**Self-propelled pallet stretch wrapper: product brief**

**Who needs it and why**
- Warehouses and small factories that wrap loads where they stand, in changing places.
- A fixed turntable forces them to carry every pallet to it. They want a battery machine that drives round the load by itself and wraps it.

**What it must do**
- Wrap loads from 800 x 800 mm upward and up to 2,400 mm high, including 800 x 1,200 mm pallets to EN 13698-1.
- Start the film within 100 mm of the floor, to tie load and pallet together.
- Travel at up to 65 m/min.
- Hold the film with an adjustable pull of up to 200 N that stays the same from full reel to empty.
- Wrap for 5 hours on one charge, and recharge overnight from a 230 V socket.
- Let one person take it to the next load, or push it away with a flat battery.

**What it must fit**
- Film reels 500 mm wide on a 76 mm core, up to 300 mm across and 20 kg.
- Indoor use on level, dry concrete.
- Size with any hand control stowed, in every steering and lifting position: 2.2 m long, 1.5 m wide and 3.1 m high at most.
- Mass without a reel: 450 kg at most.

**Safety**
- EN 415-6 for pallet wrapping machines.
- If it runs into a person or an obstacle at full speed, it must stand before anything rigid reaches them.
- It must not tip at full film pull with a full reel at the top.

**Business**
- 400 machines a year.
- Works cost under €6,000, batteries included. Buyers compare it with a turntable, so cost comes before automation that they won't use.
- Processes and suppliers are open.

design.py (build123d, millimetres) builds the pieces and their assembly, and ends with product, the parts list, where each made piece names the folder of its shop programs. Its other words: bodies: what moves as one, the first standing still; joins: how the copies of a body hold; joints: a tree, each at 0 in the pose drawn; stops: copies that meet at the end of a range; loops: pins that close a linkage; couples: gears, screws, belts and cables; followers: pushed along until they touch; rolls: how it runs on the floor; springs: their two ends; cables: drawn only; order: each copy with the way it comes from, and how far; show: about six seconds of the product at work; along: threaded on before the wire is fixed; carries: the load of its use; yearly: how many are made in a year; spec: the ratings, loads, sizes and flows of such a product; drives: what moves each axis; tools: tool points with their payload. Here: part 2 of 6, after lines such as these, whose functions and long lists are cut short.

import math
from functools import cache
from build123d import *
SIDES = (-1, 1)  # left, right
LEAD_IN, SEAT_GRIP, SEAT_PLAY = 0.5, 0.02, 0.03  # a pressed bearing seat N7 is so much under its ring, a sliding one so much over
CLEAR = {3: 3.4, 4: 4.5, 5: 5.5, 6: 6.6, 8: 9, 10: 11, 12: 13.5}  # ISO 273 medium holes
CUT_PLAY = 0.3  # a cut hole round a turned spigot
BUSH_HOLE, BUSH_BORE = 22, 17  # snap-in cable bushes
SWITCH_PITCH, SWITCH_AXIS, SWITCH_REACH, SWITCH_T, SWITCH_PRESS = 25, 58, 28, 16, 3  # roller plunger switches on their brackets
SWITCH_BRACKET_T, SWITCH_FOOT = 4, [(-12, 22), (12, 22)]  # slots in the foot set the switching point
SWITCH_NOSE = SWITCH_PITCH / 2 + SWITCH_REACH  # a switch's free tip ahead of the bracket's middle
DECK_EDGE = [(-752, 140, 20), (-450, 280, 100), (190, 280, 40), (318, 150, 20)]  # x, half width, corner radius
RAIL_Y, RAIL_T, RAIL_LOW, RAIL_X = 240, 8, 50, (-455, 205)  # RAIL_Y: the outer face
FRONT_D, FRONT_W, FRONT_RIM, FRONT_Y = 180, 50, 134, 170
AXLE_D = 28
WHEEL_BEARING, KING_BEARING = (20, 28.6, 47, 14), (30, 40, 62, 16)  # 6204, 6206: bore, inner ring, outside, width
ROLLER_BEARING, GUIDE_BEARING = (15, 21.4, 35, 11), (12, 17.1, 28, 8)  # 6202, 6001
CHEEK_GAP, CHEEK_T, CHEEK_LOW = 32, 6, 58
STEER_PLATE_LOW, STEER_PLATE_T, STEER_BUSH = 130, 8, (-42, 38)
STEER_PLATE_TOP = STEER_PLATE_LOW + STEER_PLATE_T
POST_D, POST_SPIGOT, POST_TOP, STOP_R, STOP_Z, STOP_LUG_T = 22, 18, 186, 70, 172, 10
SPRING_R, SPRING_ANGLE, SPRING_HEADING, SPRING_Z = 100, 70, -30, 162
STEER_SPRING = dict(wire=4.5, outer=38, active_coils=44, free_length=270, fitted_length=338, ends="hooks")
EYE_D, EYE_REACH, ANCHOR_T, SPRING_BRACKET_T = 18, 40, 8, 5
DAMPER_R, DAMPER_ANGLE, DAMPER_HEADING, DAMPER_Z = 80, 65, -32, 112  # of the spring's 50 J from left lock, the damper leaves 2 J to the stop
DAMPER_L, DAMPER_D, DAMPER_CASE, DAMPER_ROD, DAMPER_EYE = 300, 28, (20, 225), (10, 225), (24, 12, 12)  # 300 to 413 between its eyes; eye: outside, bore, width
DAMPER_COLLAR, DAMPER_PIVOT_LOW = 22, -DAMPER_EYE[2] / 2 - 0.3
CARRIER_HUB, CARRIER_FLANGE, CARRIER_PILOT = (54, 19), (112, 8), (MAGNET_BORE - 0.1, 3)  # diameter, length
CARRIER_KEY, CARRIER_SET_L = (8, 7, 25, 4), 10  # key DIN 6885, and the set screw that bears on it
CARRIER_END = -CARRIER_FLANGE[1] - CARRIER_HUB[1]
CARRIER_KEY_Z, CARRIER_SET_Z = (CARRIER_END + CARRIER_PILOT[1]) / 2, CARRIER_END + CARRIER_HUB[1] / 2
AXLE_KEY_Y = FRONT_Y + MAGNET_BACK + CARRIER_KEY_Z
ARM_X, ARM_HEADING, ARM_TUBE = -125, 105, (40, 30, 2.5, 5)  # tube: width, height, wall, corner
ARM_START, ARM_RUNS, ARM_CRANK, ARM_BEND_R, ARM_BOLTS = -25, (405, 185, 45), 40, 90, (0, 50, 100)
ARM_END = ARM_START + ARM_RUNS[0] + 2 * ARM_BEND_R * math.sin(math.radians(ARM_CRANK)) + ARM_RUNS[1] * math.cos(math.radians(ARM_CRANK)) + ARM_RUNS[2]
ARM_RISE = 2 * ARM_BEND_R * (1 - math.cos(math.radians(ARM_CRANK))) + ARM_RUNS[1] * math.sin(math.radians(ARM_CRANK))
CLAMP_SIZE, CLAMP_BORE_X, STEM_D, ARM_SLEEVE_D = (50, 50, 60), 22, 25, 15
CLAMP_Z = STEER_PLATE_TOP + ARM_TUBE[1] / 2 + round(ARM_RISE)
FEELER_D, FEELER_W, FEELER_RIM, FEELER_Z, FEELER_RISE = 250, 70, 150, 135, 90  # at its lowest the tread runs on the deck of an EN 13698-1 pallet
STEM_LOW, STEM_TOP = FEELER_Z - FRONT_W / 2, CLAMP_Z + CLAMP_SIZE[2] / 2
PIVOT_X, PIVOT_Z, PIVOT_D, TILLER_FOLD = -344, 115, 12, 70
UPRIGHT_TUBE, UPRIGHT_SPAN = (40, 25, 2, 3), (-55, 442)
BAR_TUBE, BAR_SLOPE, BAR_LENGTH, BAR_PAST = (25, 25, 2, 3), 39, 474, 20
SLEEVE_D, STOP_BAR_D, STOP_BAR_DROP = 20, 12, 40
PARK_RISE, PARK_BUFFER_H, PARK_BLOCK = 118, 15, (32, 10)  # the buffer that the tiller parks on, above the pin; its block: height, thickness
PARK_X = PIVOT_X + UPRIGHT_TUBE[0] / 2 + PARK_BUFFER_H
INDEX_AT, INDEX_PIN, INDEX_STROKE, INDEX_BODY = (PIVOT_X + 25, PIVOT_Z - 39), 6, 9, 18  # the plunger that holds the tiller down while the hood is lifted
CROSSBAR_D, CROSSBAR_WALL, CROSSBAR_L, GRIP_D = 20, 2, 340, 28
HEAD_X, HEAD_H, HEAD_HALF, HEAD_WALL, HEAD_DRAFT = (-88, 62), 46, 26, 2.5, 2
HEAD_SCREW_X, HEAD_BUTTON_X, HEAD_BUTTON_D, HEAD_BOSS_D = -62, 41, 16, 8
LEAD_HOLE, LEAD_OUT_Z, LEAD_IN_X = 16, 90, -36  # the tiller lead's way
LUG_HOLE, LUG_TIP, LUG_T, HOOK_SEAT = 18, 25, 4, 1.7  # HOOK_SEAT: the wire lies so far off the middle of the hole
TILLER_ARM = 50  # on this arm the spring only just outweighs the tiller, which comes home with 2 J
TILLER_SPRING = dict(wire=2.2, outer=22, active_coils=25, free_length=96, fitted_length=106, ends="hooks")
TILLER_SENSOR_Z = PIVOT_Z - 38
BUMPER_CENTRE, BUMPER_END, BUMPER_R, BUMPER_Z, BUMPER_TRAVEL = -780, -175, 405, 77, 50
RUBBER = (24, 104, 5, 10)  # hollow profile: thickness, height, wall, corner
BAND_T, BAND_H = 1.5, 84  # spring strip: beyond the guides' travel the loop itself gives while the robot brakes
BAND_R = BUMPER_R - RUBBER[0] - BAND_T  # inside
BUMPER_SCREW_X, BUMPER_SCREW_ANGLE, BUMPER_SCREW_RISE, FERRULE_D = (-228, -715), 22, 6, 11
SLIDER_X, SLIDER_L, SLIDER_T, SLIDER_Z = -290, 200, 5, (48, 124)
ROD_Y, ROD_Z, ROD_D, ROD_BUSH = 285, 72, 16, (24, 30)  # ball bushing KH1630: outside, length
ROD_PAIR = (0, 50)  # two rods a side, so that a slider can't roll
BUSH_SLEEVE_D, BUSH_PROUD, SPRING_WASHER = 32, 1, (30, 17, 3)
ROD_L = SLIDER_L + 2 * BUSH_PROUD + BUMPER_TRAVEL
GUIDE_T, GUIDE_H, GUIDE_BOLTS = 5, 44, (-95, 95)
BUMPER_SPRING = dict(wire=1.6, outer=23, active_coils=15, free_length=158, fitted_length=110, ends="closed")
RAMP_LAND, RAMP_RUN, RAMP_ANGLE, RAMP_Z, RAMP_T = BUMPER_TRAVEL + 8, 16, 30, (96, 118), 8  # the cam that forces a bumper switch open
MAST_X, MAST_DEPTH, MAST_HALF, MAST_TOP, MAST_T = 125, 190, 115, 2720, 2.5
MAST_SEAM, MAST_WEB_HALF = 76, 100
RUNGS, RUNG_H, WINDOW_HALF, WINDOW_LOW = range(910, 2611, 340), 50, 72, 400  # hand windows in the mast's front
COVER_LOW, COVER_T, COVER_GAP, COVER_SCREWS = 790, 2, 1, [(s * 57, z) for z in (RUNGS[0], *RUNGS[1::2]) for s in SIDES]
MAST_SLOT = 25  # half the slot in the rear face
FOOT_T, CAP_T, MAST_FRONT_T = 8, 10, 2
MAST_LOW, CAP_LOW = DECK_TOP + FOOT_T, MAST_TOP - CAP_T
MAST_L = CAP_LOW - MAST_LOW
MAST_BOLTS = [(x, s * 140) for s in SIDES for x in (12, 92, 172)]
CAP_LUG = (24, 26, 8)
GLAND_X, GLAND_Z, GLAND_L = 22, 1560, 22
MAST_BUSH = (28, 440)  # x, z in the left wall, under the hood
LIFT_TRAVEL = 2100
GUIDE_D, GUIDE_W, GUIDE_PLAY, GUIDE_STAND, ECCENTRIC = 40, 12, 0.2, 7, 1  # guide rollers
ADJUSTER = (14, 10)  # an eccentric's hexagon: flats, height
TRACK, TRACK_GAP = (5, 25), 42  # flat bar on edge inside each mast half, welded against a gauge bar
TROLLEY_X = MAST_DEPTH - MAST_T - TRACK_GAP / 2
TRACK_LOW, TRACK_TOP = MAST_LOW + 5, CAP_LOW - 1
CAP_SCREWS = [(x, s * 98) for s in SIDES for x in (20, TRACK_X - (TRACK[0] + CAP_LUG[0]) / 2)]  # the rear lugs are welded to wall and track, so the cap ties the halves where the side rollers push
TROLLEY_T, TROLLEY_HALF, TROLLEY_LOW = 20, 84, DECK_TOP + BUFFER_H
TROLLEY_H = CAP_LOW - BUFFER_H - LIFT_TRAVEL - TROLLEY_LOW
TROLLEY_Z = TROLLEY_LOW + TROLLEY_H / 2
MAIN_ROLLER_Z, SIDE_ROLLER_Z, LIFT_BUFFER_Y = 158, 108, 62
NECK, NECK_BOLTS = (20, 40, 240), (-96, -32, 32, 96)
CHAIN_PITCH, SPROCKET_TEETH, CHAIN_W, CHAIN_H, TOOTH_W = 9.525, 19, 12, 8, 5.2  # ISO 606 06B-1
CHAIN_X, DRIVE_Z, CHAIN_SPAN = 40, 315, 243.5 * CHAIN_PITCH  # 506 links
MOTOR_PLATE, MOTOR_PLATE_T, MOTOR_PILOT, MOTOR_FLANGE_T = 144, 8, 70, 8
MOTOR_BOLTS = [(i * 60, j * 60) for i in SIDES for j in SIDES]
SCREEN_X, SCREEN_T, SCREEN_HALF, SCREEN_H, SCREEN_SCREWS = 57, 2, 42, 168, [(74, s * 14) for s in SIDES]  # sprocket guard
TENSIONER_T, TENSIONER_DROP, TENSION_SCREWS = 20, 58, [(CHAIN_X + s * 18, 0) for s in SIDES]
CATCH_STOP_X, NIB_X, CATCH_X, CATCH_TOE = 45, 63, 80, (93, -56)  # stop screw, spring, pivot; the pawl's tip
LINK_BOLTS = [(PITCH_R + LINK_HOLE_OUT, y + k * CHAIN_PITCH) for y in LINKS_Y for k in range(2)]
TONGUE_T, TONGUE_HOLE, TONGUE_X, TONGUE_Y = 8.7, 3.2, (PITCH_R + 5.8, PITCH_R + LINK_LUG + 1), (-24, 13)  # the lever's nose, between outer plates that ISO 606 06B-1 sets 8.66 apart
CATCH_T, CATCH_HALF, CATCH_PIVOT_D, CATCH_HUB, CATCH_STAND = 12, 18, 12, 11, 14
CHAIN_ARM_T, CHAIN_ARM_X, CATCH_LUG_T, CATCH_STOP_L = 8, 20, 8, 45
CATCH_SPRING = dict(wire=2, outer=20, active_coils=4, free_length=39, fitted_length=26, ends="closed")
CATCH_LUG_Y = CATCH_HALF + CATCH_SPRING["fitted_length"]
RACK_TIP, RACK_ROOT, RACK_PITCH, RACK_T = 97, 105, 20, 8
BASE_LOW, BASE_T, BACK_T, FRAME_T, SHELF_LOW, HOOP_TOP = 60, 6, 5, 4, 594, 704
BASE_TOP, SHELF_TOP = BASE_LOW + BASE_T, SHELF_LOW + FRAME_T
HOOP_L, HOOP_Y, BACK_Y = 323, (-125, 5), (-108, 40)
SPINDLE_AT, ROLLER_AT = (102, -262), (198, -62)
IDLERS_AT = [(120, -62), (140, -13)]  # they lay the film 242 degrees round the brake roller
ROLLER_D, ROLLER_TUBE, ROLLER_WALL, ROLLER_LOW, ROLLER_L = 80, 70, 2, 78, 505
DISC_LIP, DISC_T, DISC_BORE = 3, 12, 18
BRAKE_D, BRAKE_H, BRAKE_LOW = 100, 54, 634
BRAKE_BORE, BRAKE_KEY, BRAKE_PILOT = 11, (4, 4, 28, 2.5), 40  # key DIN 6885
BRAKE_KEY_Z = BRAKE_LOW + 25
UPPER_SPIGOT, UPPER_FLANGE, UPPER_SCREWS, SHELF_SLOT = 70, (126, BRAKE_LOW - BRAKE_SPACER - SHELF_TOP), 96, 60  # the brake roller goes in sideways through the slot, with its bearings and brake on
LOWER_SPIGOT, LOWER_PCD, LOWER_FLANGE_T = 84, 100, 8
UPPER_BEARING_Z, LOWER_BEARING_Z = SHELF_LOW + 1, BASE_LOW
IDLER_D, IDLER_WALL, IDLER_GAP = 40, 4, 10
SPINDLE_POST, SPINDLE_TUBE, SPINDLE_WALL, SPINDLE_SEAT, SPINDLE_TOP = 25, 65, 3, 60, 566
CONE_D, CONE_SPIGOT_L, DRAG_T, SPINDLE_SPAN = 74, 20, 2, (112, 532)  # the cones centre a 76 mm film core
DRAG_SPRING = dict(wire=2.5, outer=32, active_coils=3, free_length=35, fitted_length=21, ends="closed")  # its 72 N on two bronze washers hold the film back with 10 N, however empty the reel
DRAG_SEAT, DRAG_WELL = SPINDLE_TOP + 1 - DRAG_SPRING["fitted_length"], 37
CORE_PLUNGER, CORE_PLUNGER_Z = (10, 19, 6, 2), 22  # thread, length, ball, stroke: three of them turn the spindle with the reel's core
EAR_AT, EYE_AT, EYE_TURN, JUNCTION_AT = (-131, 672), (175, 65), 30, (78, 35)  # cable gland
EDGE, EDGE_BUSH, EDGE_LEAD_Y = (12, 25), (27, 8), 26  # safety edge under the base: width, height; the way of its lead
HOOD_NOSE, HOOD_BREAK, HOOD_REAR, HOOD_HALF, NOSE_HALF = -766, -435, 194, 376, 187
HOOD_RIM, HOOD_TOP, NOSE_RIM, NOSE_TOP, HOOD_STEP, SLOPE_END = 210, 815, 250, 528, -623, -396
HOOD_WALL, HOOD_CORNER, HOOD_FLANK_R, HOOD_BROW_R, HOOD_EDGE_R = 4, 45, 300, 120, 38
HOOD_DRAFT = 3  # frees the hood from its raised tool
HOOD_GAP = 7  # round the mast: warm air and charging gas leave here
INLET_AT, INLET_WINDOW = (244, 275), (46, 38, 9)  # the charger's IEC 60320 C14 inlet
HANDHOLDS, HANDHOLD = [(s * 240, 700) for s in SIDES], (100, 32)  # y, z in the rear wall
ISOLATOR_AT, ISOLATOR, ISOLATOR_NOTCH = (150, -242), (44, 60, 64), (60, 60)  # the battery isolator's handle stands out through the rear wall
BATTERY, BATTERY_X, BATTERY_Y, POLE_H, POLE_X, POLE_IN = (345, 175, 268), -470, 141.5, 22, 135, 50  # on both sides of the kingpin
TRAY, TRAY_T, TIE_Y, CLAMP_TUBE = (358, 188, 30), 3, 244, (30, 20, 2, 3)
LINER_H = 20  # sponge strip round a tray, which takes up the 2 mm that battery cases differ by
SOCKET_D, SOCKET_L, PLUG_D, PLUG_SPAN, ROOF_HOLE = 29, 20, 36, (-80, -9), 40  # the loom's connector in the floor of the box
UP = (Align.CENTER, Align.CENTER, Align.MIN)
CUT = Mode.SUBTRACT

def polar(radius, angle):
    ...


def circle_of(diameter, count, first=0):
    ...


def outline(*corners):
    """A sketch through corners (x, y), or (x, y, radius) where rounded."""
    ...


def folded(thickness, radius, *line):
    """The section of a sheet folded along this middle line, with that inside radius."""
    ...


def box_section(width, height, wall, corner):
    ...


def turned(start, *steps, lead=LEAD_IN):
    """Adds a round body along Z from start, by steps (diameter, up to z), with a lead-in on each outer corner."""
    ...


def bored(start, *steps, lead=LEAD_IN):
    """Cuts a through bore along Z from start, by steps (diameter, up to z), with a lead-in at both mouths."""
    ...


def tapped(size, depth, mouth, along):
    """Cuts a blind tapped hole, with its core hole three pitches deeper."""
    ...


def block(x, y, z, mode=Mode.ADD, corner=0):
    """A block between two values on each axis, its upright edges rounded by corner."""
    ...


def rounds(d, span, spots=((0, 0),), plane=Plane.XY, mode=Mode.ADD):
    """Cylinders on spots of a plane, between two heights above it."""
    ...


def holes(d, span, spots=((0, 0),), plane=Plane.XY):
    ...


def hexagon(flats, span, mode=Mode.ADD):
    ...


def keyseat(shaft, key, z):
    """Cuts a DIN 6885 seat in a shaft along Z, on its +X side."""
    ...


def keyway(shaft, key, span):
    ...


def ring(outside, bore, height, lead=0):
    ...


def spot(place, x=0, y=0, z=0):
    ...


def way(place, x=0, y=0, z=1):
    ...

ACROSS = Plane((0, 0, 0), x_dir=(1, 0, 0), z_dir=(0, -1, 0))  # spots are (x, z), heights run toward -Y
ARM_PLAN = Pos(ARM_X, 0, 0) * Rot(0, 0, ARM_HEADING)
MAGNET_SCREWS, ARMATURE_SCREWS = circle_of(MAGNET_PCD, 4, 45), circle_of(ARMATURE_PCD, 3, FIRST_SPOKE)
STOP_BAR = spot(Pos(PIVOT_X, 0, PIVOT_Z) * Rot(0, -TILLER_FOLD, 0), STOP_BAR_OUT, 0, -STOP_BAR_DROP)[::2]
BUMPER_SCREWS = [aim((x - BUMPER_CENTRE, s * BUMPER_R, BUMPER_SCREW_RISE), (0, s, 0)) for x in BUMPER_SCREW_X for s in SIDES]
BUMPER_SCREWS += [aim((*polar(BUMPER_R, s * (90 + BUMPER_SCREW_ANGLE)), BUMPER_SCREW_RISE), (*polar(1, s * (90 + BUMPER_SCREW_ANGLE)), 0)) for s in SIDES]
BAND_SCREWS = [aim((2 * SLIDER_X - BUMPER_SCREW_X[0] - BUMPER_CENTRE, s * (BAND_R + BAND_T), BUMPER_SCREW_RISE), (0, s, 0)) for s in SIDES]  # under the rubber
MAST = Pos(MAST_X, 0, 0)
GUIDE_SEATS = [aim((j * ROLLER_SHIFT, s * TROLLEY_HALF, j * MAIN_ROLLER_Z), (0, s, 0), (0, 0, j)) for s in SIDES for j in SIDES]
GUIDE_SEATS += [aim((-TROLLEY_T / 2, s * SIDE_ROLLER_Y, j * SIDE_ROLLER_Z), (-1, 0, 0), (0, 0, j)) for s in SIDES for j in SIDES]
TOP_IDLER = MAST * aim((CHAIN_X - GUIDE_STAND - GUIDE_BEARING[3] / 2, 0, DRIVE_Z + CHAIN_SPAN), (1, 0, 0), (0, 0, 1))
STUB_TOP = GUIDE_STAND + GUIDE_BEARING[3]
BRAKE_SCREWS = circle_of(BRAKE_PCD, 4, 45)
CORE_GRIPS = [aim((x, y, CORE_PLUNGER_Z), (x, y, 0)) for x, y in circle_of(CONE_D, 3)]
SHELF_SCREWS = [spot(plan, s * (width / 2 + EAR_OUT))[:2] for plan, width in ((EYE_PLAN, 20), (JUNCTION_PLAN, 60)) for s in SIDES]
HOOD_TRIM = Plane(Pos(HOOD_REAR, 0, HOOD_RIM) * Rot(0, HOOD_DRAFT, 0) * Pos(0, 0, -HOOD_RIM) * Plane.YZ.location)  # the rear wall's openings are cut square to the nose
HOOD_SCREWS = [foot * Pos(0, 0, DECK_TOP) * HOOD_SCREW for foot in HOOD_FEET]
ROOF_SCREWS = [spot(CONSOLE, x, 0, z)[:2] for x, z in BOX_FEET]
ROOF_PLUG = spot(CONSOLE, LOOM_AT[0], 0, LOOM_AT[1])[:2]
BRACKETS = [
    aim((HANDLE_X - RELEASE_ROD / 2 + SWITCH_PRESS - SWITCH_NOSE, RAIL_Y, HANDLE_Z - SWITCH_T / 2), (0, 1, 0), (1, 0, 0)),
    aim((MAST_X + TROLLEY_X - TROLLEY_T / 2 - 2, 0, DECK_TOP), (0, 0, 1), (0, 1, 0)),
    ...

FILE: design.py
@cache
def make_steering_plate():
    through = (0, STEER_PLATE_T)
    with BuildPart() as part:
        extrude(outline((-190, -36, 10), (-30, -104, 20), (30, -104, 20), (64, 120, 20), (-190, 120, 10)), STEER_PLATE_T)
        holes(KING_BEARING[0] + CUT_PLAY, through)
        holes(POST_SPIGOT + CUT_PLAY, through, [(0, -STOP_R)])
        holes(BUSH_HOLE, through, [STEER_BUSH])
        holes(8, through, [polar(DAMPER_R, DAMPER_ANGLE), *[spot(ARM_PLAN, x)[:2] for x in ARM_BOLTS]])
    return part.part


@cache
def make_steering_post():
    with BuildPart() as part:  # swings between the two steering stops
        turned(-STEER_PLATE_T, (POST_SPIGOT, 0), (POST_D, POST_TOP - STEER_PLATE_TOP))
    return part.part


@cache
def make_spring_bracket():
    t, half = SPRING_BRACKET_T, 12
    with BuildPart() as part:  # takes the hook of the steering spring
        extrude(ACROSS * folded(t, 6, (-24, STEER_PLATE_TOP - SPRING_Z), (-24, 0), (half, 0)), half, both=True)
        fillet(part.edges().filter_by(Axis.Z).group_by(Axis.X)[-1], half - 1)
        holes(8.5, (-t, t))
    return part.part


@cache
def make_damper_pivot():
    top = STEER_PLATE_LOW - DAMPER_Z
    with BuildPart() as part:
        turned(DAMPER_PIVOT_LOW, (DAMPER_EYE[1] - 0.1, -DAMPER_PIVOT_LOW), (DAMPER_COLLAR, top), lead=0.3)
        bored(DAMPER_PIVOT_LOW, (8.2, top), lead=0.3)
    return part.part


@cache
def make_drawbar_cheek():
    through, nose, ear = (-CHEEK_T / 2, CHEEK_T / 2), PIVOT_X - 22, STEER_PLATE_LOW + 11
    heel, top = PARK_X + PARK_BLOCK[1] + 4, PIVOT_Z + PARK_RISE + PARK_BLOCK[0] / 2
    horn = [(heel + 14, STEER_PLATE_LOW, 20), (heel, top, 3), (PARK_X - 6, top, 5), (PARK_X - 22, ear, 12)]
    with BuildPart() as part:
        extrude(outline((nose, CHEEK_LOW, 16), (36, CHEEK_LOW, 20), (36, STEER_PLATE_LOW), *horn, (nose, ear, 20)), CHEEK_T / 2, both=True)
        holes(AXLE_D + CUT_PLAY, through, [(0, FRONT_D / 2)])
        holes(PIVOT_D + 0.2, through, [(PIVOT_X, PIVOT_Z)])
        holes(STOP_BAR_D + CUT_PLAY, through, [STOP_BAR])
        holes(8, through, [(PIVOT_X, TILLER_SENSOR_Z)])  # M8 x 1 for the tiller sensor
        holes(12, through, [INDEX_AT])  # M12 x 1.5 for the indexing plunger
    return part.part


@cache
def make_tiller_stop_block():
    height, t = PARK_BLOCK
    with BuildPart() as part:
        Box(CHEEK_GAP, height, t, align=UP)
        holes(8, (0, t))
    return part.part


@cache
def make_front_axle():
    end = FRONT_Y + FRONT_W - 0.5
    with BuildPart() as part:
        turned(-end, (WHEEL_BEARING[0], -FRONT_Y), (AXLE_D, FRONT_Y), (WHEEL_BEARING[0], end))
        for s in SIDES:
            tapped(8, 16, (0, 0, s * end), (0, 0, -s))
            keyseat(AXLE_D, CARRIER_KEY, s * AXLE_KEY_Y)
    return part.part


@cache
def make_brake_carrier():
    span = (CARRIER_END, CARRIER_PILOT[1])
    with BuildPart() as part:  # centres a brake's magnet, and leads its torque into the front axle
        turned(CARRIER_END, (CARRIER_HUB[0], -CARRIER_FLANGE[1]), (CARRIER_FLANGE[0], 0), CARRIER_PILOT)
        bored(CARRIER_END, (AXLE_D + SEAT_PLAY, span[1]))
        keyway(AXLE_D, CARRIER_KEY, span)
        holes(CLEAR[6], span, MAGNET_SCREWS)
        holes(6, (0, CARRIER_HUB[0]), [(0, CARRIER_SET_Z)], Plane.YZ)
    return part.part


@cache
def make_wheel_spacer():
    return ring(26, WHEEL_BEARING[0] + 0.5, FRONT_W - 2 * WHEEL_BEARING[3], LEAD_IN)


# Feeler


@cache
def make_feeler_arm():
    lead = ARM_BEND_R * math.tan(math.radians(ARM_CRANK / 2))
    with BuildPart() as part:
        with BuildLine(Plane.XZ) as path:
            FilletPolyline((ARM_START, 0), (ARM_START + ARM_RUNS[0] + lead, 0), (ARM_END - ARM_RUNS[2] - lead, ARM_RISE), (ARM_END, ARM_RISE), radius=ARM_BEND_R)
        sweep(Plane.YZ.offset(ARM_START) * box_section(*ARM_TUBE), path.wire())
        holes(ARM_SLEEVE_D + 0.2, (-ARM_TUBE[1], ARM_TUBE[1]), [(x, 0) for x in ARM_BOLTS])
    return part.part


@cache
def make_feeler_arm_sleeve():
    return ring(ARM_SLEEVE_D, CLEAR[8], ARM_TUBE[1])  # keeps the screws from crushing the tube


@cache
def make_feeler_clamp():
    length, width, height = CLAMP_SIZE
    with BuildPart() as part:
        with Locations((length / 2 - CLAMP_BORE_X, 0)):
            Box(length, width, height)
        holes(STEM_D, (-height / 2, height / 2))
        holes(10, (0, length), plane=Plane.YZ)
    return part.part


@cache
def make_feeler_stem():
    top, collar = STEM_TOP - STEM_LOW, CLAMP_Z - CLAMP_SIZE[2] / 2 - FEELER_RISE - STEM_LOW
    with BuildPart() as part:
        turned(0.5, (WHEEL_BEARING[0], FRONT_W), (AXLE_D, collar), (STEM_D - 0.2, top))
        tapped(8, 16, (0, 0, 0.5), (0, 0, 1))
        tapped(8, 16, (0, 0, top), (0, 0, -1))
    return part.part


# Tiller


@cache
def make_tiller_upright():
    low, high = UPRIGHT_SPAN
    with BuildPart() as part:
        extrude(Pos(0, 0, low) * box_section(*UPRIGHT_TUBE), high - low)
        holes(SLEEVE_D + 0.2, (-UPRIGHT_TUBE[1], UPRIGHT_TUBE[1]), plane=ACROSS)
        holes(LEAD_HOLE, (0, -UPRIGHT_TUBE[1]), [(0, LEAD_OUT_Z)], ACROSS)
    return part.part


@cache
def make_tiller_bar():
    side = BAR_TUBE[0]
    with BuildPart() as part:
        extrude(Plane.YZ.offset(-side) * box_section(*BAR_TUBE), side + BAR_LENGTH + BAR_PAST)
        split(bisect_by=Plane(Rot(0, BAR_SLOPE, 0)))  # the mitre that sits on the upright
        holes(CROSSBAR_D + 0.2, (-side, side), [(BAR_LENGTH, 0)], ACROSS)
        holes(HEAD_BOSS_D + 0.2, (-side, side), [(BAR_LENGTH + HEAD_SCREW_X, 0)], ACROSS)
        holes(LEAD_HOLE, (0, side), [(BAR_LENGTH + LEAD_IN_X, 0)])
    return part.part


@cache
def make_head_boss():
    return ring(HEAD_BOSS_D, 4, BAR_TUBE[0] - 2)  # plug-welded below the bar's faces, then tapped M4 for the head's two screws


@cache
def make_crossbar():
    return ring(CROSSBAR_D, CROSSBAR_D - 2 * CROSSBAR_WALL, CROSSBAR_L)


@cache
def make_tiller_sleeve():
    return ring(SLEEVE_D, PIVOT_D, CHEEK_GAP - 1, LEAD_IN)


@cache
def make_tiller_pin():
    grip = CHEEK_GAP + 2 * CHEEK_T + 0.5
    with BuildPart() as part:
        turned(-3, (16, 0), (PIVOT_D - 0.1, grip + 4))
        holes(PIVOT_D, (grip, grip + 1.15))  # groove for an E-clip DIN 6799 9
        rounds(9, (grip, grip + 1.15))
    return part.part


@cache
def make_stop_bar():
    with BuildPart() as part:
        Cylinder(STOP_BAR_D / 2, CHEEK_GAP + 2 * CHEEK_T)
    return part.part


@cache
def make_spring_lug():
    with BuildPart() as part:
        extrude(outline((0, -LUG_HOLE), (15, -LUG_HOLE), (15, -7, 2), (LUG_TIP, -7, 6), (LUG_TIP, 7, 6), (0, 7)), LUG_T / 2, both=True)
        holes(7, (-LUG_T, LUG_T), [(LUG_HOLE, 0)])
    return part.part


@cache
def make_tiller_spring_arm():
    tip = TILLER_ARM + LUG_TIP - LUG_HOLE
    with BuildPart() as part:
        extrude(outline((0, -LUG_HOLE), (tip, -7, 6), (tip, 7, 6), (0, 10)), LUG_T / 2, both=True)
        holes(7, (-LUG_T, LUG_T), [(TILLER_ARM, 0)])
    return part.part


def head_body(inset=0):
    with BuildPart() as part:
        with BuildSketch():
            with Locations((sum(HEAD_X) / 2, 0)):
                RectangleRounded(HEAD_X[1] - HEAD_X[0] - 2 * inset, HEAD_H - 2 * inset, 10 - inset)
        extrude(amount=HEAD_HALF - inset, taper=HEAD_DRAFT)
        fillet(part.edges().group_by(Axis.Z)[-1], 5 - inset)
    return part.part


def head_room():
    """The hollow of a head shell, with the notch for the bar and round the screw's well."""
    seat = BAR_TUBE[0] / 2
    with BuildPart() as part:
        add(head_body(HEAD_WALL))
        extrude(Plane.YZ.offset(HEAD_X[0] - 1) * outline((-seat - 0.9, 0), (seat + 0.9, 0), (seat + 0.2, seat + 0.2), (-seat - 0.2, seat + 0.2)), 8)
        split(bisect_by=Plane(Pos(HEAD_X[0] - 1, 0, 0) * Rot(0, 95, 0)))  # the mould's halves shut on a lean
        with Locations((HEAD_SCREW_X, 0, seat)):
            Cone(6.5, 7, HEAD_HALF - seat, align=UP, mode=CUT)
    return part.part


@cache
def make_head_shell():
    seat = BAR_TUBE[0] / 2
    with BuildPart() as part:
        add(head_body())
        add(head_room(), mode=CUT)
        with Locations((HEAD_SCREW_X, 0, seat + HEAD_WALL)):
            Cone(4.3, 4.8, HEAD_HALF - seat, align=UP, mode=CUT)
        holes(CLEAR[4], (0, HEAD_HALF), [(HEAD_SCREW_X, 0)])
        holes(CROSSBAR_D + 0.5, (0, HEAD_HALF))
        holes(HEAD_BUTTON_D + 0.2, (0, HEAD_HALF), [(HEAD_BUTTON_X, 0)])
    return part.part


@cache
def make_steering_spring():
    return coil_spring(STEER_SPRING)


@cache
def make_tiller_spring():
    return coil_spring(TILLER_SPRING)


@cache
def make_bumper_spring():
    return coil_spring(BUMPER_SPRING)


@cache
def make_catch_spring():
    return coil_spring(CATCH_SPRING)


@cache
def make_drag_spring():
    return coil_spring(DRAG_SPRING)


def coil_spring(spring):
    return ring(spring["outer"], spring["outer"] - 2 * spring["wire"], spring["fitted_length"])


# Bumper


def bumper_path(radius):
    reach = BUMPER_END - BUMPER_CENTRE
    with BuildLine(mode=Mode.PRIVATE) as path:
        Line((reach, -radius), (0, -radius))
        ThreePointArc((0, -radius), (-radius, 0), (0, radius))
        Line((0, radius), (reach, radius))
    return path.wire()


@cache
def make_bumper_band():
    middle = BAND_R + BAND_T / 2
    with BuildPart() as part:
        with BuildSketch(Plane.YZ.offset(BUMPER_END - BUMPER_CENTRE)):
            with Locations((-middle, 0)):
                Rectangle(BAND_T, BAND_H)
        sweep(path=bumper_path(middle))
        for place in BUMPER_SCREWS + BAND_SCREWS:
            holes(CLEAR[8], (0, -2 * RUBBER[0]), plane=Plane(place))
    return part.part


@cache
def make_bumper_rubber():
    middle = BUMPER_R - RUBBER[0] / 2
    with BuildPart() as part:
        sweep(Plane.YZ.offset(BUMPER_END - BUMPER_CENTRE) * Pos(-middle, 0) * box_section(*RUBBER), bumper_path(middle))
        for place in BUMPER_SCREWS:
            holes(FERRULE_D, (1, -2 * RUBBER[0]), plane=Plane(place))
        for place in BAND_SCREWS:
            holes(16, (0, RUBBER[2]), plane=Plane(place))
    return part.part


@cache
def make_bumper_slider():
    x, web, (low, high) = (SLIDER_L - SLIDER_T) / 2, BAND_R - SLIDER_T / 2 - ROD_Y, SLIDER_Z
    with BuildPart() as part:
        extrude(Pos(0, 0, low - ROD_Z) * folded(SLIDER_T, 6, (-x, -24), (-x, web), (x, web), (x, -24)), high - low, dir=(0, 0, 1))
        fillet(part.edges().filter_by(Axis.X).group_by(Axis.Y)[0], 8)
        holes(BUSH_SLEEVE_D + CUT_PLAY, (-SLIDER_L, SLIDER_L), [(y, 0) for y in ROD_PAIR], Plane.YZ)
        holes(CLEAR[8], (0, -2 * web), [(s * (BUMPER_SCREW_X[0] - SLIDER_X), BUMPER_Z + BUMPER_SCREW_RISE - ROD_Z) for s in SIDES], ACROSS)
    return part.part


@cache
def make_bumper_cam():
    (low, high), end = RAMP_Z, RAMP_LAND + RAMP_RUN
    with BuildPart() as part:
        extrude(outline((0, low), (end, low, 4), (end, high - RAMP_RUN * math.tan(math.radians(RAMP_ANGLE)), 3), (RAMP_LAND, high, 3), (0, high)), RAMP_T / 2, both=True)
    return part.part


@cache
def make_slider_sleeve():
    return ring(BUSH_SLEEVE_D, *ROD_BUSH, LEAD_IN)  # H7 seat of a ball bushing, whose cup carries the interference; its outer end is the bumper's stop


@cache
def make_bumper_bracket():
    x, web, tip = (ROD_L + GUIDE_T) / 2, RAIL_Y + GUIDE_T / 2 - ROD_Y, ROD_PAIR[1] + BUSH_SLEEVE_D / 2
    with BuildPart() as part:  # the rods find their places in its clearance holes
        extrude(folded(GUIDE_T, 6, (-x, tip), (-x, web), (x, web), (x, tip)), GUIDE_H / 2, both=True)
        fillet(part.edges().filter_by(Axis.X).group_by(Axis.Y)[-1], 6)
        holes(CLEAR[8], (-ROD_L, ROD_L), [(y, 0) for y in ROD_PAIR], Plane.YZ)
        holes(CLEAR[8], (0, -2 * web), [(x, 0) for x in GUIDE_BOLTS], ACROSS)
    return part.part


@cache
def make_bumper_rod():
    with BuildPart() as part:
        turned(0, (ROD_D, ROD_L))
        tapped(8, 16, (0, 0, 0), (0, 0, 1))
        tapped(8, 16, (0, 0, ROD_L), (0, 0, -1))
    return part.part


# Mast and lift


def mast_half(side):
    front, rear, y = MAST_T / 2, MAST_DEPTH - MAST_T / 2, side * (MAST_HALF - MAST_T / 2)
    return folded(MAST_T, 4, (front, side * MAST_SEAM), (front, y), (rear, y), (rear, side * MAST_SLOT))


@cache
def make_left_mast_half():
    with BuildPart() as part:
        extrude(mast_half(-1), MAST_L, dir=(0, 0, 1))
        holes(12.3, (MAST_HALF - MAST_T, MAST_HALF), [(GLAND_X, GLAND_Z - MAST_LOW)], ACROSS)  # M12 cable gland
        holes(BUSH_HOLE, (MAST_HALF - MAST_T, MAST_HALF), [(MAST_BUSH[0], MAST_BUSH[1] - MAST_LOW)], ACROSS)
    return part.part


@cache
def make_right_mast_half():
    with BuildPart() as part:
        extrude(mast_half(1), MAST_L, dir=(0, 0, 1))
    return part.part

@cache
def make_mast_front():
    through = (0, MAST_FRONT_T)
    sills, lintels = [WINDOW_LOW, *(z + RUNG_H / 2 for z in RUNGS)], [*(z - RUNG_H / 2 for z in RUNGS), MAST_TOP + RUNG_H]
    with BuildPart() as part:  # a ladder that ties the halves; chain, catch, eccentrics and tension nuts are reached between its rungs
        block((-MAST_WEB_HALF, MAST_WEB_HALF), (0, MAST_L), through)
        for low, high in zip(sills, lintels):
            block((-WINDOW_HALF, WINDOW_HALF), (low - MAST_LOW, high - MAST_LOW), through, CUT, corner=20)
        holes(MOTOR_PILOT + 4, through, [(0, DRIVE_Z - MAST_LOW)])
        holes(CLEAR[10], through, [(y, DRIVE_Z - MAST_LOW + z) for y, z in MOTOR_BOLTS])  # room for the screws' tips
        holes(8.7, through, [(y, z - MAST_LOW) for y, z in COVER_SCREWS])  # M6 clinch nuts
    return part.part


@cache
def make_mast_cover():
    half = MAST_SEAM - COVER_GAP
    with BuildPart() as part:
        block((-half, half), (0, CAP_LOW - COVER_GAP - COVER_LOW), (0, COVER_T), corner=3)
        holes(CLEAR[6] + 0.9, (0, COVER_T), [(y, z - COVER_LOW) for y, z in COVER_SCREWS])
    return part.part


@cache
def make_mast_track():
    with BuildPart() as part:
        Box(*TRACK, TRACK_TOP - TRACK_LOW)
    return part.part


@cache
def make_mast_foot():
    with BuildPart() as part:  # open at the rear for the lower buffers and limit switch
        block((-12, DECK_EDGE[-1][0] - MAST_X), (-156, 156), (0, FOOT_T), corner=18)
        block((30, MAST_DEPTH + 20), (-80, 80), (0, FOOT_T), CUT, corner=12)
        holes(CLEAR[12], (0, FOOT_T), MAST_BOLTS)
    return part.part


@cache
def make_motor_plate():
    with BuildPart() as part:
        with BuildSketch():
            RectangleRounded(MOTOR_PLATE, MOTOR_PLATE, 8)
        extrude(amount=MOTOR_PLATE_T)
        holes(MOTOR_PILOT + CUT_PLAY, (0, MOTOR_PLATE_T))
        holes(8, (0, MOTOR_PLATE_T), MOTOR_BOLTS)
    return part.part


@cache
def make_cap_lug():
    (width, reach, t), root = CAP_LUG, MAST_HALF - MAST_T - CAP_SCREWS[-1][1]
    with BuildPart() as part:
        extrude(outline((-width / 2, root - reach, 6), (width / 2, root - reach, 6), (width / 2, root), (-width / 2, root)), t)
        holes(6, (0, t))
    return part.part


@cache
def make_mast_cap():
    through = (0, CAP_T)
    with BuildPart() as part:
        block((-1, MAST_DEPTH + 1), (-MAST_HALF - 1, MAST_HALF + 1), through, corner=7)
        holes(CLEAR[6] + 0.4, through, CAP_SCREWS)
        holes(CLEAR[8], through, TENSION_SCREWS)
        holes(8, through, [(TROLLEY_X, s * LIFT_BUFFER_Y) for s in SIDES])
        holes(4, through, [spot(MAST.inverse() * BRACKETS[2], *at)[:2] for at in SWITCH_FOOT])
    return part.part


@cache
def make_chain_tensioner():
    face, head = spot(TOP_IDLER)[0] - MAST_X, 37
    with BuildPart() as part:  # carries the top sprocket; a screw on each side of the chain's plane draws it up toward the cap
        side = outline((-22, -13, 5), (0, -13, 3), (0, head, 3), (40, head, 3), (40, TENSIONER_DROP, 3), (-22, TENSIONER_DROP, 5))
        extrude(ACROSS * side, TENSIONER_T / 2, both=True)
        holes(8, (0, -22), plane=Plane.YZ)
        tapped(8, 26, (TENSION_SCREWS[0][0] - face, 0, TENSIONER_DROP), (0, 0, -1))
        holes(8, (head, TENSIONER_DROP), [(TENSION_SCREWS[1][0] - face, 0)])
    return part.part


@cache
def make_sprocket_guard():
    t, wing = SCREEN_T, CHAIN_X - CHAIN_W / 2 - 2
    with BuildPart() as part:  # stands between the mast's slot and the drive sprocket
        extrude(ACROSS * folded(t, t, (SCREEN_X + 23, t / 2), (SCREEN_X, t / 2), (SCREEN_X, SCREEN_H)), SCREEN_HALF - 8, both=True)
        extrude(Pos(0, 0, 12) * folded(t, t, (wing, -SCREEN_HALF), (SCREEN_X, -SCREEN_HALF), (SCREEN_X, SCREEN_HALF), (wing, SCREEN_HALF)), SCREEN_H - 12, dir=(0, 0, 1))
        extrude(ACROSS * folded(t, t, (SCREEN_X, SCREEN_H - 5), (SCREEN_X, SCREEN_H + 6), (wing, SCREEN_H + 6)), 20, both=True)  # a lid between the strands
        holes(CLEAR[4], (0, t), SCREEN_SCREWS)
    return part.part


@cache
def make_trolley():
    top, mouth, land, waist, ear = TROLLEY_H / 2, 46, SWITCH_NOSE - SWITCH_PRESS, 40, SIDE_ROLLER_Z - 20
    notch = [(mouth, top, 3), (land, top - 28, 5), (land, top - 62, 6), (-mouth, top - 62, 6), (-mouth, top, 3)]  # its ramp trips a limit switch 9 mm before the buffers
    end = [(waist, ear, 12), (TROLLEY_HALF, ear, 5), (TROLLEY_HALF, top, 5), *notch, (-TROLLEY_HALF, top, 5), (-TROLLEY_HALF, ear, 5), (-waist, ear, 12)]
    with BuildPart() as part:
        extrude(Plane.YZ * outline(*end, *[(y, -z, r) for y, z, r in end[::-1]]), TROLLEY_T / 2, both=True)
        for seat in GUIDE_SEATS[:4]:
            tapped(8, 16, spot(seat), way(seat, z=-1))
        for seat in GUIDE_SEATS[4:]:
            holes(8, (0, -TROLLEY_T), plane=Plane(seat))
    return part.part


@cache
def make_trolley_neck():
    with BuildPart() as part:
        Box(*NECK)
        holes(10, (-NECK[0] / 2, NECK[0] / 2), [(0, z) for z in NECK_BOLTS], Plane.YZ)
    return part.part


@cache
def make_chain_arm():
    t, root, top = CHAIN_ARM_T, TROLLEY_X - TROLLEY_T / 2 - CHAIN_X, CATCH_LUG_Y + CATCH_LUG_T
    with BuildPart() as part:
        extrude(ACROSS.offset(-top) * folded(t, 10, (CHAIN_ARM_X, root), (CHAIN_ARM_X, CATCH_STAND + t / 2), (CATCH_X + CATCH_HUB, CATCH_STAND + t / 2)), top + 22, dir=(0, -1, 0))
        holes(8, (CATCH_STAND, CATCH_STAND + t), [(CATCH_X, 0)])
    return part.part


@cache
def make_catch_lug():
    stop = CATCH_STOP_X - NIB_X
    with BuildPart() as part:  # one screw's head locates the spring; the other stops the lever against the chain's pull, and sets the pawl's gap
        extrude(outline((stop - 10, -11, 6), (12, -11, 6), (12, CATCH_STAND), (stop - 10, CATCH_STAND)), CATCH_LUG_T)
        holes(8, (0, CATCH_LUG_T), [(0, 0), (stop, 0)])
    return part.part


@cache
def make_catch_lever(milled=True):
    (x, y), hub, (nose, root), (low, high), top = CATCH_TOE, CATCH_HUB, TONGUE_X, TONGUE_Y, CATCH_HALF
    pawl = [(CATCH_X - 16, low, 6), (x - 16, y, 3), (x, y), (x - 8, y + 15, 4), (CATCH_X + hub, -hub, 10), (CATCH_X + hub, top, 10)]
    nib = [(NIB_X + 3.5, top), (NIB_X + 3.5, top + 4, 1), (NIB_X - 3.5, top + 4, 1), (NIB_X - 3.5, top)]
    with BuildPart() as part:  # the chain holds the pawl out; if it breaks, the spring throws the pawl into the rack
        extrude(outline((nose, low, 3), *pawl, *nib, (nose + top - high, top, 3), (nose, high, 3)), CATCH_T / 2, both=True)
        holes(CATCH_PIVOT_D, (-CATCH_T, CATCH_T), [(CATCH_X, 0)])
        holes(TONGUE_HOLE, (-CATCH_T, CATCH_T), LINK_BOLTS)
        if milled:
            for s in SIDES:
                block((nose, root), (low, top), (s * TONGUE_T / 2, s * CATCH_T), CUT)
    return part.part


@cache
def make_catch_pivot():
    face = CATCH_T / 2 + 0.3
    with BuildPart() as part:
        turned(-face, (CATCH_PIVOT_D - 0.1, face), (2 * CATCH_HUB, CATCH_STAND), lead=0.3)
        bored(-face, (8.2, CATCH_STAND), lead=0.3)
    return part.part


@cache
def make_catch_rack():
    back, teeth = MAST_HALF - MAST_T, LIFT_TRAVEL // RACK_PITCH + 2
    edge = [(x, k * RACK_PITCH + y) for k in range(teeth) for x, y in ((RACK_ROOT, 0), (RACK_ROOT, 8), (RACK_TIP, RACK_PITCH))]
    with BuildPart() as part:
        extrude(outline((back, 0), (back, edge[-1][1]), *edge[::-1]), RACK_T / 2, both=True)
    return part.part


@cache
def make_guide_bush():
    with BuildPart() as part:
        turned(0, (16, GUIDE_STAND), (GUIDE_BEARING[0], STUB_TOP - 0.3), lead=0.3)
        bored(0, (8.2, STUB_TOP - 0.3), lead=0.3)
    return part.part


@cache
def make_eccentric_bush():
    flats, height = ADJUSTER
    with BuildPart() as part:  # sets a side roller's play: its hexagon stands clear of the roller and faces the mast's windows
        turned(0.5, (GUIDE_BEARING[0], STUB_TOP + 1), lead=0.3)
        hexagon(flats, (STUB_TOP, STUB_TOP + height))
        holes(8.2, (0, STUB_TOP + height), [(ECCENTRIC, 0)])
    return part.part


@cache
def make_guide_spacer():
    return ring(16, GUIDE_BEARING[0] + 0.2, GUIDE_STAND, 0.3)


@cache
def make_guide_roller():
    lip, hub = (GUIDE_W - GUIDE_BEARING[3]) / 2, 1 - GUIDE_STAND
    with BuildPart() as part:  # its hub lies between bearing and trolley, so it can't creep off either way
        turned(hub, (GUIDE_D - 8, -lip), (GUIDE_D, GUIDE_W - lip))
        bored(hub, (GUIDE_BEARING[2] - 4, 0), (GUIDE_BEARING[2] - 0.1, GUIDE_W - lip))
    return part.part


# Film carriage


def base_plan():
    (x, y), rear = SPINDLE_AT, HOOP_L + 6
    return outline((0, y + 26, 10), (x + 14, y - 58, 40), (x + 66, y - 6, 40), (x + 76, HOOP_Y[0] - 8, 30), (rear, HOOP_Y[0] - 8, 6), (rear, HOOP_Y[1] + 10, 10), (0, BACK_Y[1] + 8, 5))


@cache
def make_carriage_base():
    through = (0, BASE_T)
    with BuildPart() as part:
        extrude(base_plan(), BASE_T)
        holes(BUSH_HOLE, through, [EDGE_BUSH])
        holes(LOWER_SPIGOT + CUT_PLAY, through, [ROLLER_AT])
        holes(5, through, [spot(Pos(*ROLLER_AT), *at)[:2] for at in circle_of(LOWER_PCD, 3)])
        holes(CLEAR[8], through, IDLERS_AT)
        holes(CLEAR[12], through, [SPINDLE_AT])
    return part.part


@cache
def make_carriage_back():
    (left, right), top, (y, z) = BACK_Y, HOOP_TOP - FRAME_T, EAR_AT
    with BuildPart() as part:
        extrude(outline((left, BASE_TOP), (right, BASE_TOP), (right, top), (y - 13, top, 6), (y - 13, z - 16, 6), (left, z - 36, 10)), BACK_T)
        holes(CLEAR[10], (0, BACK_T), [(0, TROLLEY_Z + z) for z in NECK_BOLTS])
        holes(12, (0, BACK_T), [EAR_AT])  # M12 x 1.5 cable gland
    return part.part


@cache
def make_carriage_hoop():
    (left, right), x, z = HOOP_Y, HOOP_L - FRAME_T / 2, HOOP_TOP - FRAME_T / 2
    with BuildPart() as part:
        extrude(ACROSS.offset(-right) * folded(FRAME_T, 9, (0, z), (x, z), (x, BASE_TOP)), right - left, dir=(0, -1, 0))
        relief = outline((0, left), (HOOP_L - 40, left), (SPINDLE_AT[0] + 30, BACK_Y[0]), (0, BACK_Y[0]))  # lets a 300 mm reel down past the hoop
        extrude(Pos(0, 0, z) * relief, FRAME_T, both=True, mode=CUT)
    return part.part


@cache
def make_carriage_shelf():
    through, rear, (x, y) = (0, FRAME_T), HOOP_L - FRAME_T, ROLLER_AT
    lobe = [(EYE_AT[0] + 30, EYE_AT[1] + 36, 20), (JUNCTION_AT[0] - 46, JUNCTION_AT[1] + 30, 20)]
    with BuildPart() as part:
        extrude(outline((BACK_T, BACK_Y[0]), (x + 58, BACK_Y[0], 25), (x + 58, HOOP_Y[1] - 30, 15), (rear, HOOP_Y[1] - 30), (rear, HOOP_Y[1]), *lobe, (BACK_T, BACK_Y[1])), FRAME_T)
        holes(UPPER_SPIGOT + CUT_PLAY, through, [ROLLER_AT])
        block((x - SHELF_SLOT / 2, x + SHELF_SLOT / 2), (BACK_Y[0], y), through, CUT)
        holes(CLEAR[5], through, [(x + u, y + v) for u, v in circle_of(UPPER_SCREWS, 3, 90)])
        holes(CLEAR[8], through, IDLERS_AT)
        holes(4, through, SHELF_SCREWS)
        holes(BUSH_HOLE, through, [EDGE_BUSH])
    return part.part


@cache
def make_upper_bearing_housing():
    (_, _, outside, width), top, under, (flange, t) = ROLLER_BEARING, BRAKE_LOW - 0.5 - UPPER_BEARING_Z, SHELF_TOP - UPPER_BEARING_Z, UPPER_FLANGE
    with BuildPart() as part:  # the bearing slides in a seat deeper than itself, for the welded frame's tolerance; the neck only centres the brake
        turned(0, (UPPER_SPIGOT, under), (flange, under + t), (UPPER_SPIGOT, top))
        bored(0, (outside + SEAT_PLAY, width + 1.5), (outside - 5, top - 4), (BRAKE_PILOT, top))
        holes(5, (under, under + t), circle_of(UPPER_SCREWS, 3, 90) + BRAKE_SCREWS)
    return part.part


@cache
def make_lower_bearing_housing():
    _, _, outside, width = ROLLER_BEARING
    with BuildPart() as part:
        turned(-LOWER_FLANGE_T, (LOWER_PCD + 14, 0), (LOWER_SPIGOT, width + 1))
        bored(-LOWER_FLANGE_T, (outside - 5, 0), (outside + SEAT_PLAY, width + 1))
        holes(CLEAR[5], (-LOWER_FLANGE_T, 0), circle_of(LOWER_PCD, 3))
    return part.part


@cache
def make_roller_shaft(grinding_stock=0):
    seat, width = ROLLER_BEARING[0] + 0.01 + 2 * grinding_stock, ROLLER_BEARING[3]
    disc, inner = DISC_BORE - 0.1, DISC_T - DISC_LIP
    heights = [(seat, LOWER_BEARING_Z + width), (disc, ROLLER_LOW + inner), (20, ROLLER_LOW + ROLLER_L - inner - 1), (disc, UPPER_BEARING_Z), (seat, UPPER_BEARING_Z + width + 1)]
    with BuildPart() as part:
        turned(LOWER_BEARING_Z - ROLLER_LOW, *[(d, z - ROLLER_LOW) for d, z in heights], (BRAKE_BORE - 0.02 + 2 * grinding_stock, BRAKE_LOW + 44 - ROLLER_LOW))
        keyseat(BRAKE_BORE, BRAKE_KEY, BRAKE_KEY_Z - ROLLER_LOW)
    return part.part


@cache
def make_roller_disc():
    with BuildPart() as part:
        turned(-DISC_LIP, (ROLLER_TUBE, 0), (ROLLER_TUBE - 2 * ROLLER_WALL - 0.4, DISC_T - DISC_LIP))
        bored(-DISC_LIP, (DISC_BORE, DISC_T - DISC_LIP))
    return part.part


@cache
def make_roller_tube():
    return ring(ROLLER_TUBE, ROLLER_TUBE - 2 * ROLLER_WALL, ROLLER_L)


@cache
def make_roller_cover():
    return ring(ROLLER_D, ROLLER_TUBE + 0.1, ROLLER_L)


@cache
def make_idler_tube():
    (_, _, outside, width), length = ROLLER_BEARING, SHELF_LOW - BASE_TOP - 2 * IDLER_GAP
    with BuildPart() as part:
        turned(0, (IDLER_D, length))
        bored(0, (outside - SEAT_GRIP, width), (IDLER_D - 2 * IDLER_WALL, length - width), (outside - SEAT_GRIP, length))
    return part.part


@cache
def make_idler_shaft():
    length, shoulder = SHELF_LOW - BASE_TOP, IDLER_GAP + ROLLER_BEARING[3]
    with BuildPart() as part:
        turned(0, (ROLLER_BEARING[0], shoulder), (18, length - shoulder), (ROLLER_BEARING[0], length))
        tapped(8, 16, (0, 0, 0), (0, 0, 1))
        tapped(8, 16, (0, 0, length), (0, 0, -1))
    return part.part


@cache
def make_idler_spacer():
    return ring(20, ROLLER_BEARING[0] + 0.2, IDLER_GAP, 0.3)  # keeps an inner ring against its shoulder


@cache
def make_spindle_post():
    length = SPINDLE_TOP + 1 - BASE_TOP
    with BuildPart() as part:
        turned(0, (SPINDLE_POST, length))
        tapped(12, 24, (0, 0, 0), (0, 0, 1))
        tapped(8, 16, (0, 0, length), (0, 0, -1))
    return part.part


def cone_section(*crown):
    """Half a reel cone: its spigot lies in the tube below z = 0, and crown runs from the rim in to the bore."""
    bore, spigot, top = SPINDLE_POST / 2 + 0.15, SPINDLE_SEAT / 2 - 0.05, crown[-1][1]
    return Plane.XZ * outline((bore, -CONE_SPIGOT_L + 1), (bore + 1, -CONE_SPIGOT_L), (spigot - 1, -CONE_SPIGOT_L), (spigot, 2 - CONE_SPIGOT_L), (spigot, 0), (SPINDLE_TUBE / 2, 0), (CONE_D / 2, 10), *crown, (bore + 1, top), (bore, top - 1))


def cone_thread():
    holes(4, (0, SPINDLE_SEAT), [(0, -CONE_SPIGOT_L / 2)], Plane.YZ)  # for the screw that keeps the cone in the tube


@cache
def make_lower_cone():
    end = SPINDLE_SPAN[0] - BASE_TOP - DRAG_T
    with BuildPart() as part:  # its flange carries the reel's core
        revolve(cone_section((CONE_D / 2, end - 10), (43, end - 10), (43, end - 4), (25, end)), Axis.Z)
        cone_thread()
        for place in CORE_GRIPS:
            holes(CORE_PLUNGER[0], (0, -CONE_D / 2), plane=Plane(place))
    return part.part


@cache
def make_upper_cone():
    end = SPINDLE_TOP - SPINDLE_SPAN[1]
    with BuildPart() as part:
        revolve(cone_section((CONE_D / 2, end - 12), (CONE_D / 2 - 8, end)), Axis.Z)
        holes(DRAG_WELL, (DRAG_SEAT - DRAG_T - SPINDLE_SPAN[1], end))
        cone_thread()
    return part.part


@cache
def make_spindle_tube():
    length, seat = SPINDLE_SPAN[1] - SPINDLE_SPAN[0], CONE_SPIGOT_L + 1
    with BuildPart() as part:
        turned(0, (SPINDLE_TUBE, length))
        bored(0, (SPINDLE_SEAT, seat), (SPINDLE_TUBE - 2 * SPINDLE_WALL, length - seat), (SPINDLE_SEAT, length))
        holes(CLEAR[4], (0, SPINDLE_TUBE), [(0, z) for z in (CONE_SPIGOT_L / 2, length - CONE_SPIGOT_L / 2)], Plane.YZ)
    return part.part


# Hood and what it covers


def hood_body(inset=0):
    """The hood as a solid, or the room inside it."""
    slope = math.degrees(math.atan2(HOOD_TOP - NOSE_TOP, SLOPE_END - HOOD_NOSE))
    plan = [(HOOD_REAR, HOOD_HALF), (HOOD_BREAK, HOOD_HALF), (HOOD_NOSE, NOSE_HALF)]
    with BuildPart() as part:
        with BuildSketch(Plane.XY.offset(HOOD_RIM)):
            Polygon(*plan, *[(x, -y) for x, y in plan[::-1]], align=None)
            if inset:
                offset(amount=-inset, kind=Kind.INTERSECTION)
        extrude(amount=HOOD_TOP - inset - HOOD_RIM, taper=HOOD_DRAFT)
        for (x, _), radius in zip(plan, (HOOD_CORNER, HOOD_FLANK_R, HOOD_CORNER)):
            fillet([edge for edge in part.edges() if abs(edge.tangent_at().Z) > 0.9 and abs(edge.center().X - x) < 25], radius - inset)
        split(bisect_by=Plane(Pos(HOOD_NOSE, 0, NOSE_TOP) * Rot(0, -slope, 0)).offset(-inset), keep=Keep.BOTTOM)
        fillet(part.faces().sort_by(Axis.Z)[-1].edges().sort_by(Axis.X)[0], HOOD_BROW_R - inset)
        wall_edges = [edge for face in part.faces() if abs(face.normal_at().Z) < 0.1 for edge in face.edges()]
        fillet([edge for face in part.faces() if face.normal_at().Z > 0.5 for edge in face.edges() if edge in wall_edges], HOOD_EDGE_R - inset)
    return part.part


@cache
def make_hood():
    with BuildPart() as part:
        add(hood_body())
        add(hood_body(HOOD_WALL), mode=CUT)
        block((HOOD_NOSE - 1, HOOD_STEP), (-HOOD_HALF, HOOD_HALF), (HOOD_RIM - 1, NOSE_RIM), CUT)
        with BuildSketch(HOOD_TRIM):
            with Locations((0, HOOD_RIM)):
                Rectangle(2 * (MAST_HALF + HOOD_GAP), 2 * HOOD_TOP)
            with Locations(INLET_AT):
                RectangleRounded(*INLET_WINDOW)
            with Locations((ISOLATOR_AT[1], HOOD_RIM)):
                RectangleRounded(ISOLATOR_NOTCH[0], 2 * ISOLATOR_NOTCH[1], INLET_WINDOW[2])
            with Locations(*HANDHOLDS):
                SlotOverall(*HANDHOLD)
        extrude(amount=HOOD_TRIM.to_local_coords(Vector(MAST_X - HOOD_GAP, 0, HOOD_TOP)).Z, mode=CUT)
        for place in HOOD_SCREWS:
            holes(CLEAR[10], (1, -HOOD_WALL - 1), plane=Plane(place))
        roof = (HOOD_TOP - HOOD_WALL - 1, HOOD_TOP + 1)
        holes(CLEAR[8], roof, ROOF_SCREWS)
        holes(ROOF_HOLE, roof, [ROOF_PLUG])
    return part.part


@cache
def make_battery_tray():
    (length, width, height), t, corner = TRAY, TRAY_T, 9
    with BuildPart() as part:
        for plane, span, run in ((ACROSS, length, width), (Plane.YZ, width, length)):
            half = (span - t) / 2
            extrude(plane * folded(t, t, (-half, height), (-half, t / 2), (half, t / 2), (half, height)), run / 2 - corner, both=True)
        with BuildSketch():
            RectangleRounded(length - 80, width - 80, 20)
        extrude(amount=t, mode=CUT)
    return part.part


@cache
def make_tray_liner():
    with BuildPart() as part:
        extrude(box_section(TRAY[0] - 2 * TRAY_T, TRAY[1] - 2 * TRAY_T, (TRAY[0] - BATTERY[0]) / 2 - TRAY_T, 11.5), LINER_H)
    return part.part


@cache
def make_battery_clamp():
    with BuildPart() as part:
        extrude(Plane.YZ * box_section(*CLAMP_TUBE), TIE_Y + 16, both=True)
        holes(CLEAR[8], (-CLAMP_TUBE[1], CLAMP_TUBE[1]), [(s * TIE_Y, 0) for s in SIDES])
    return part.part
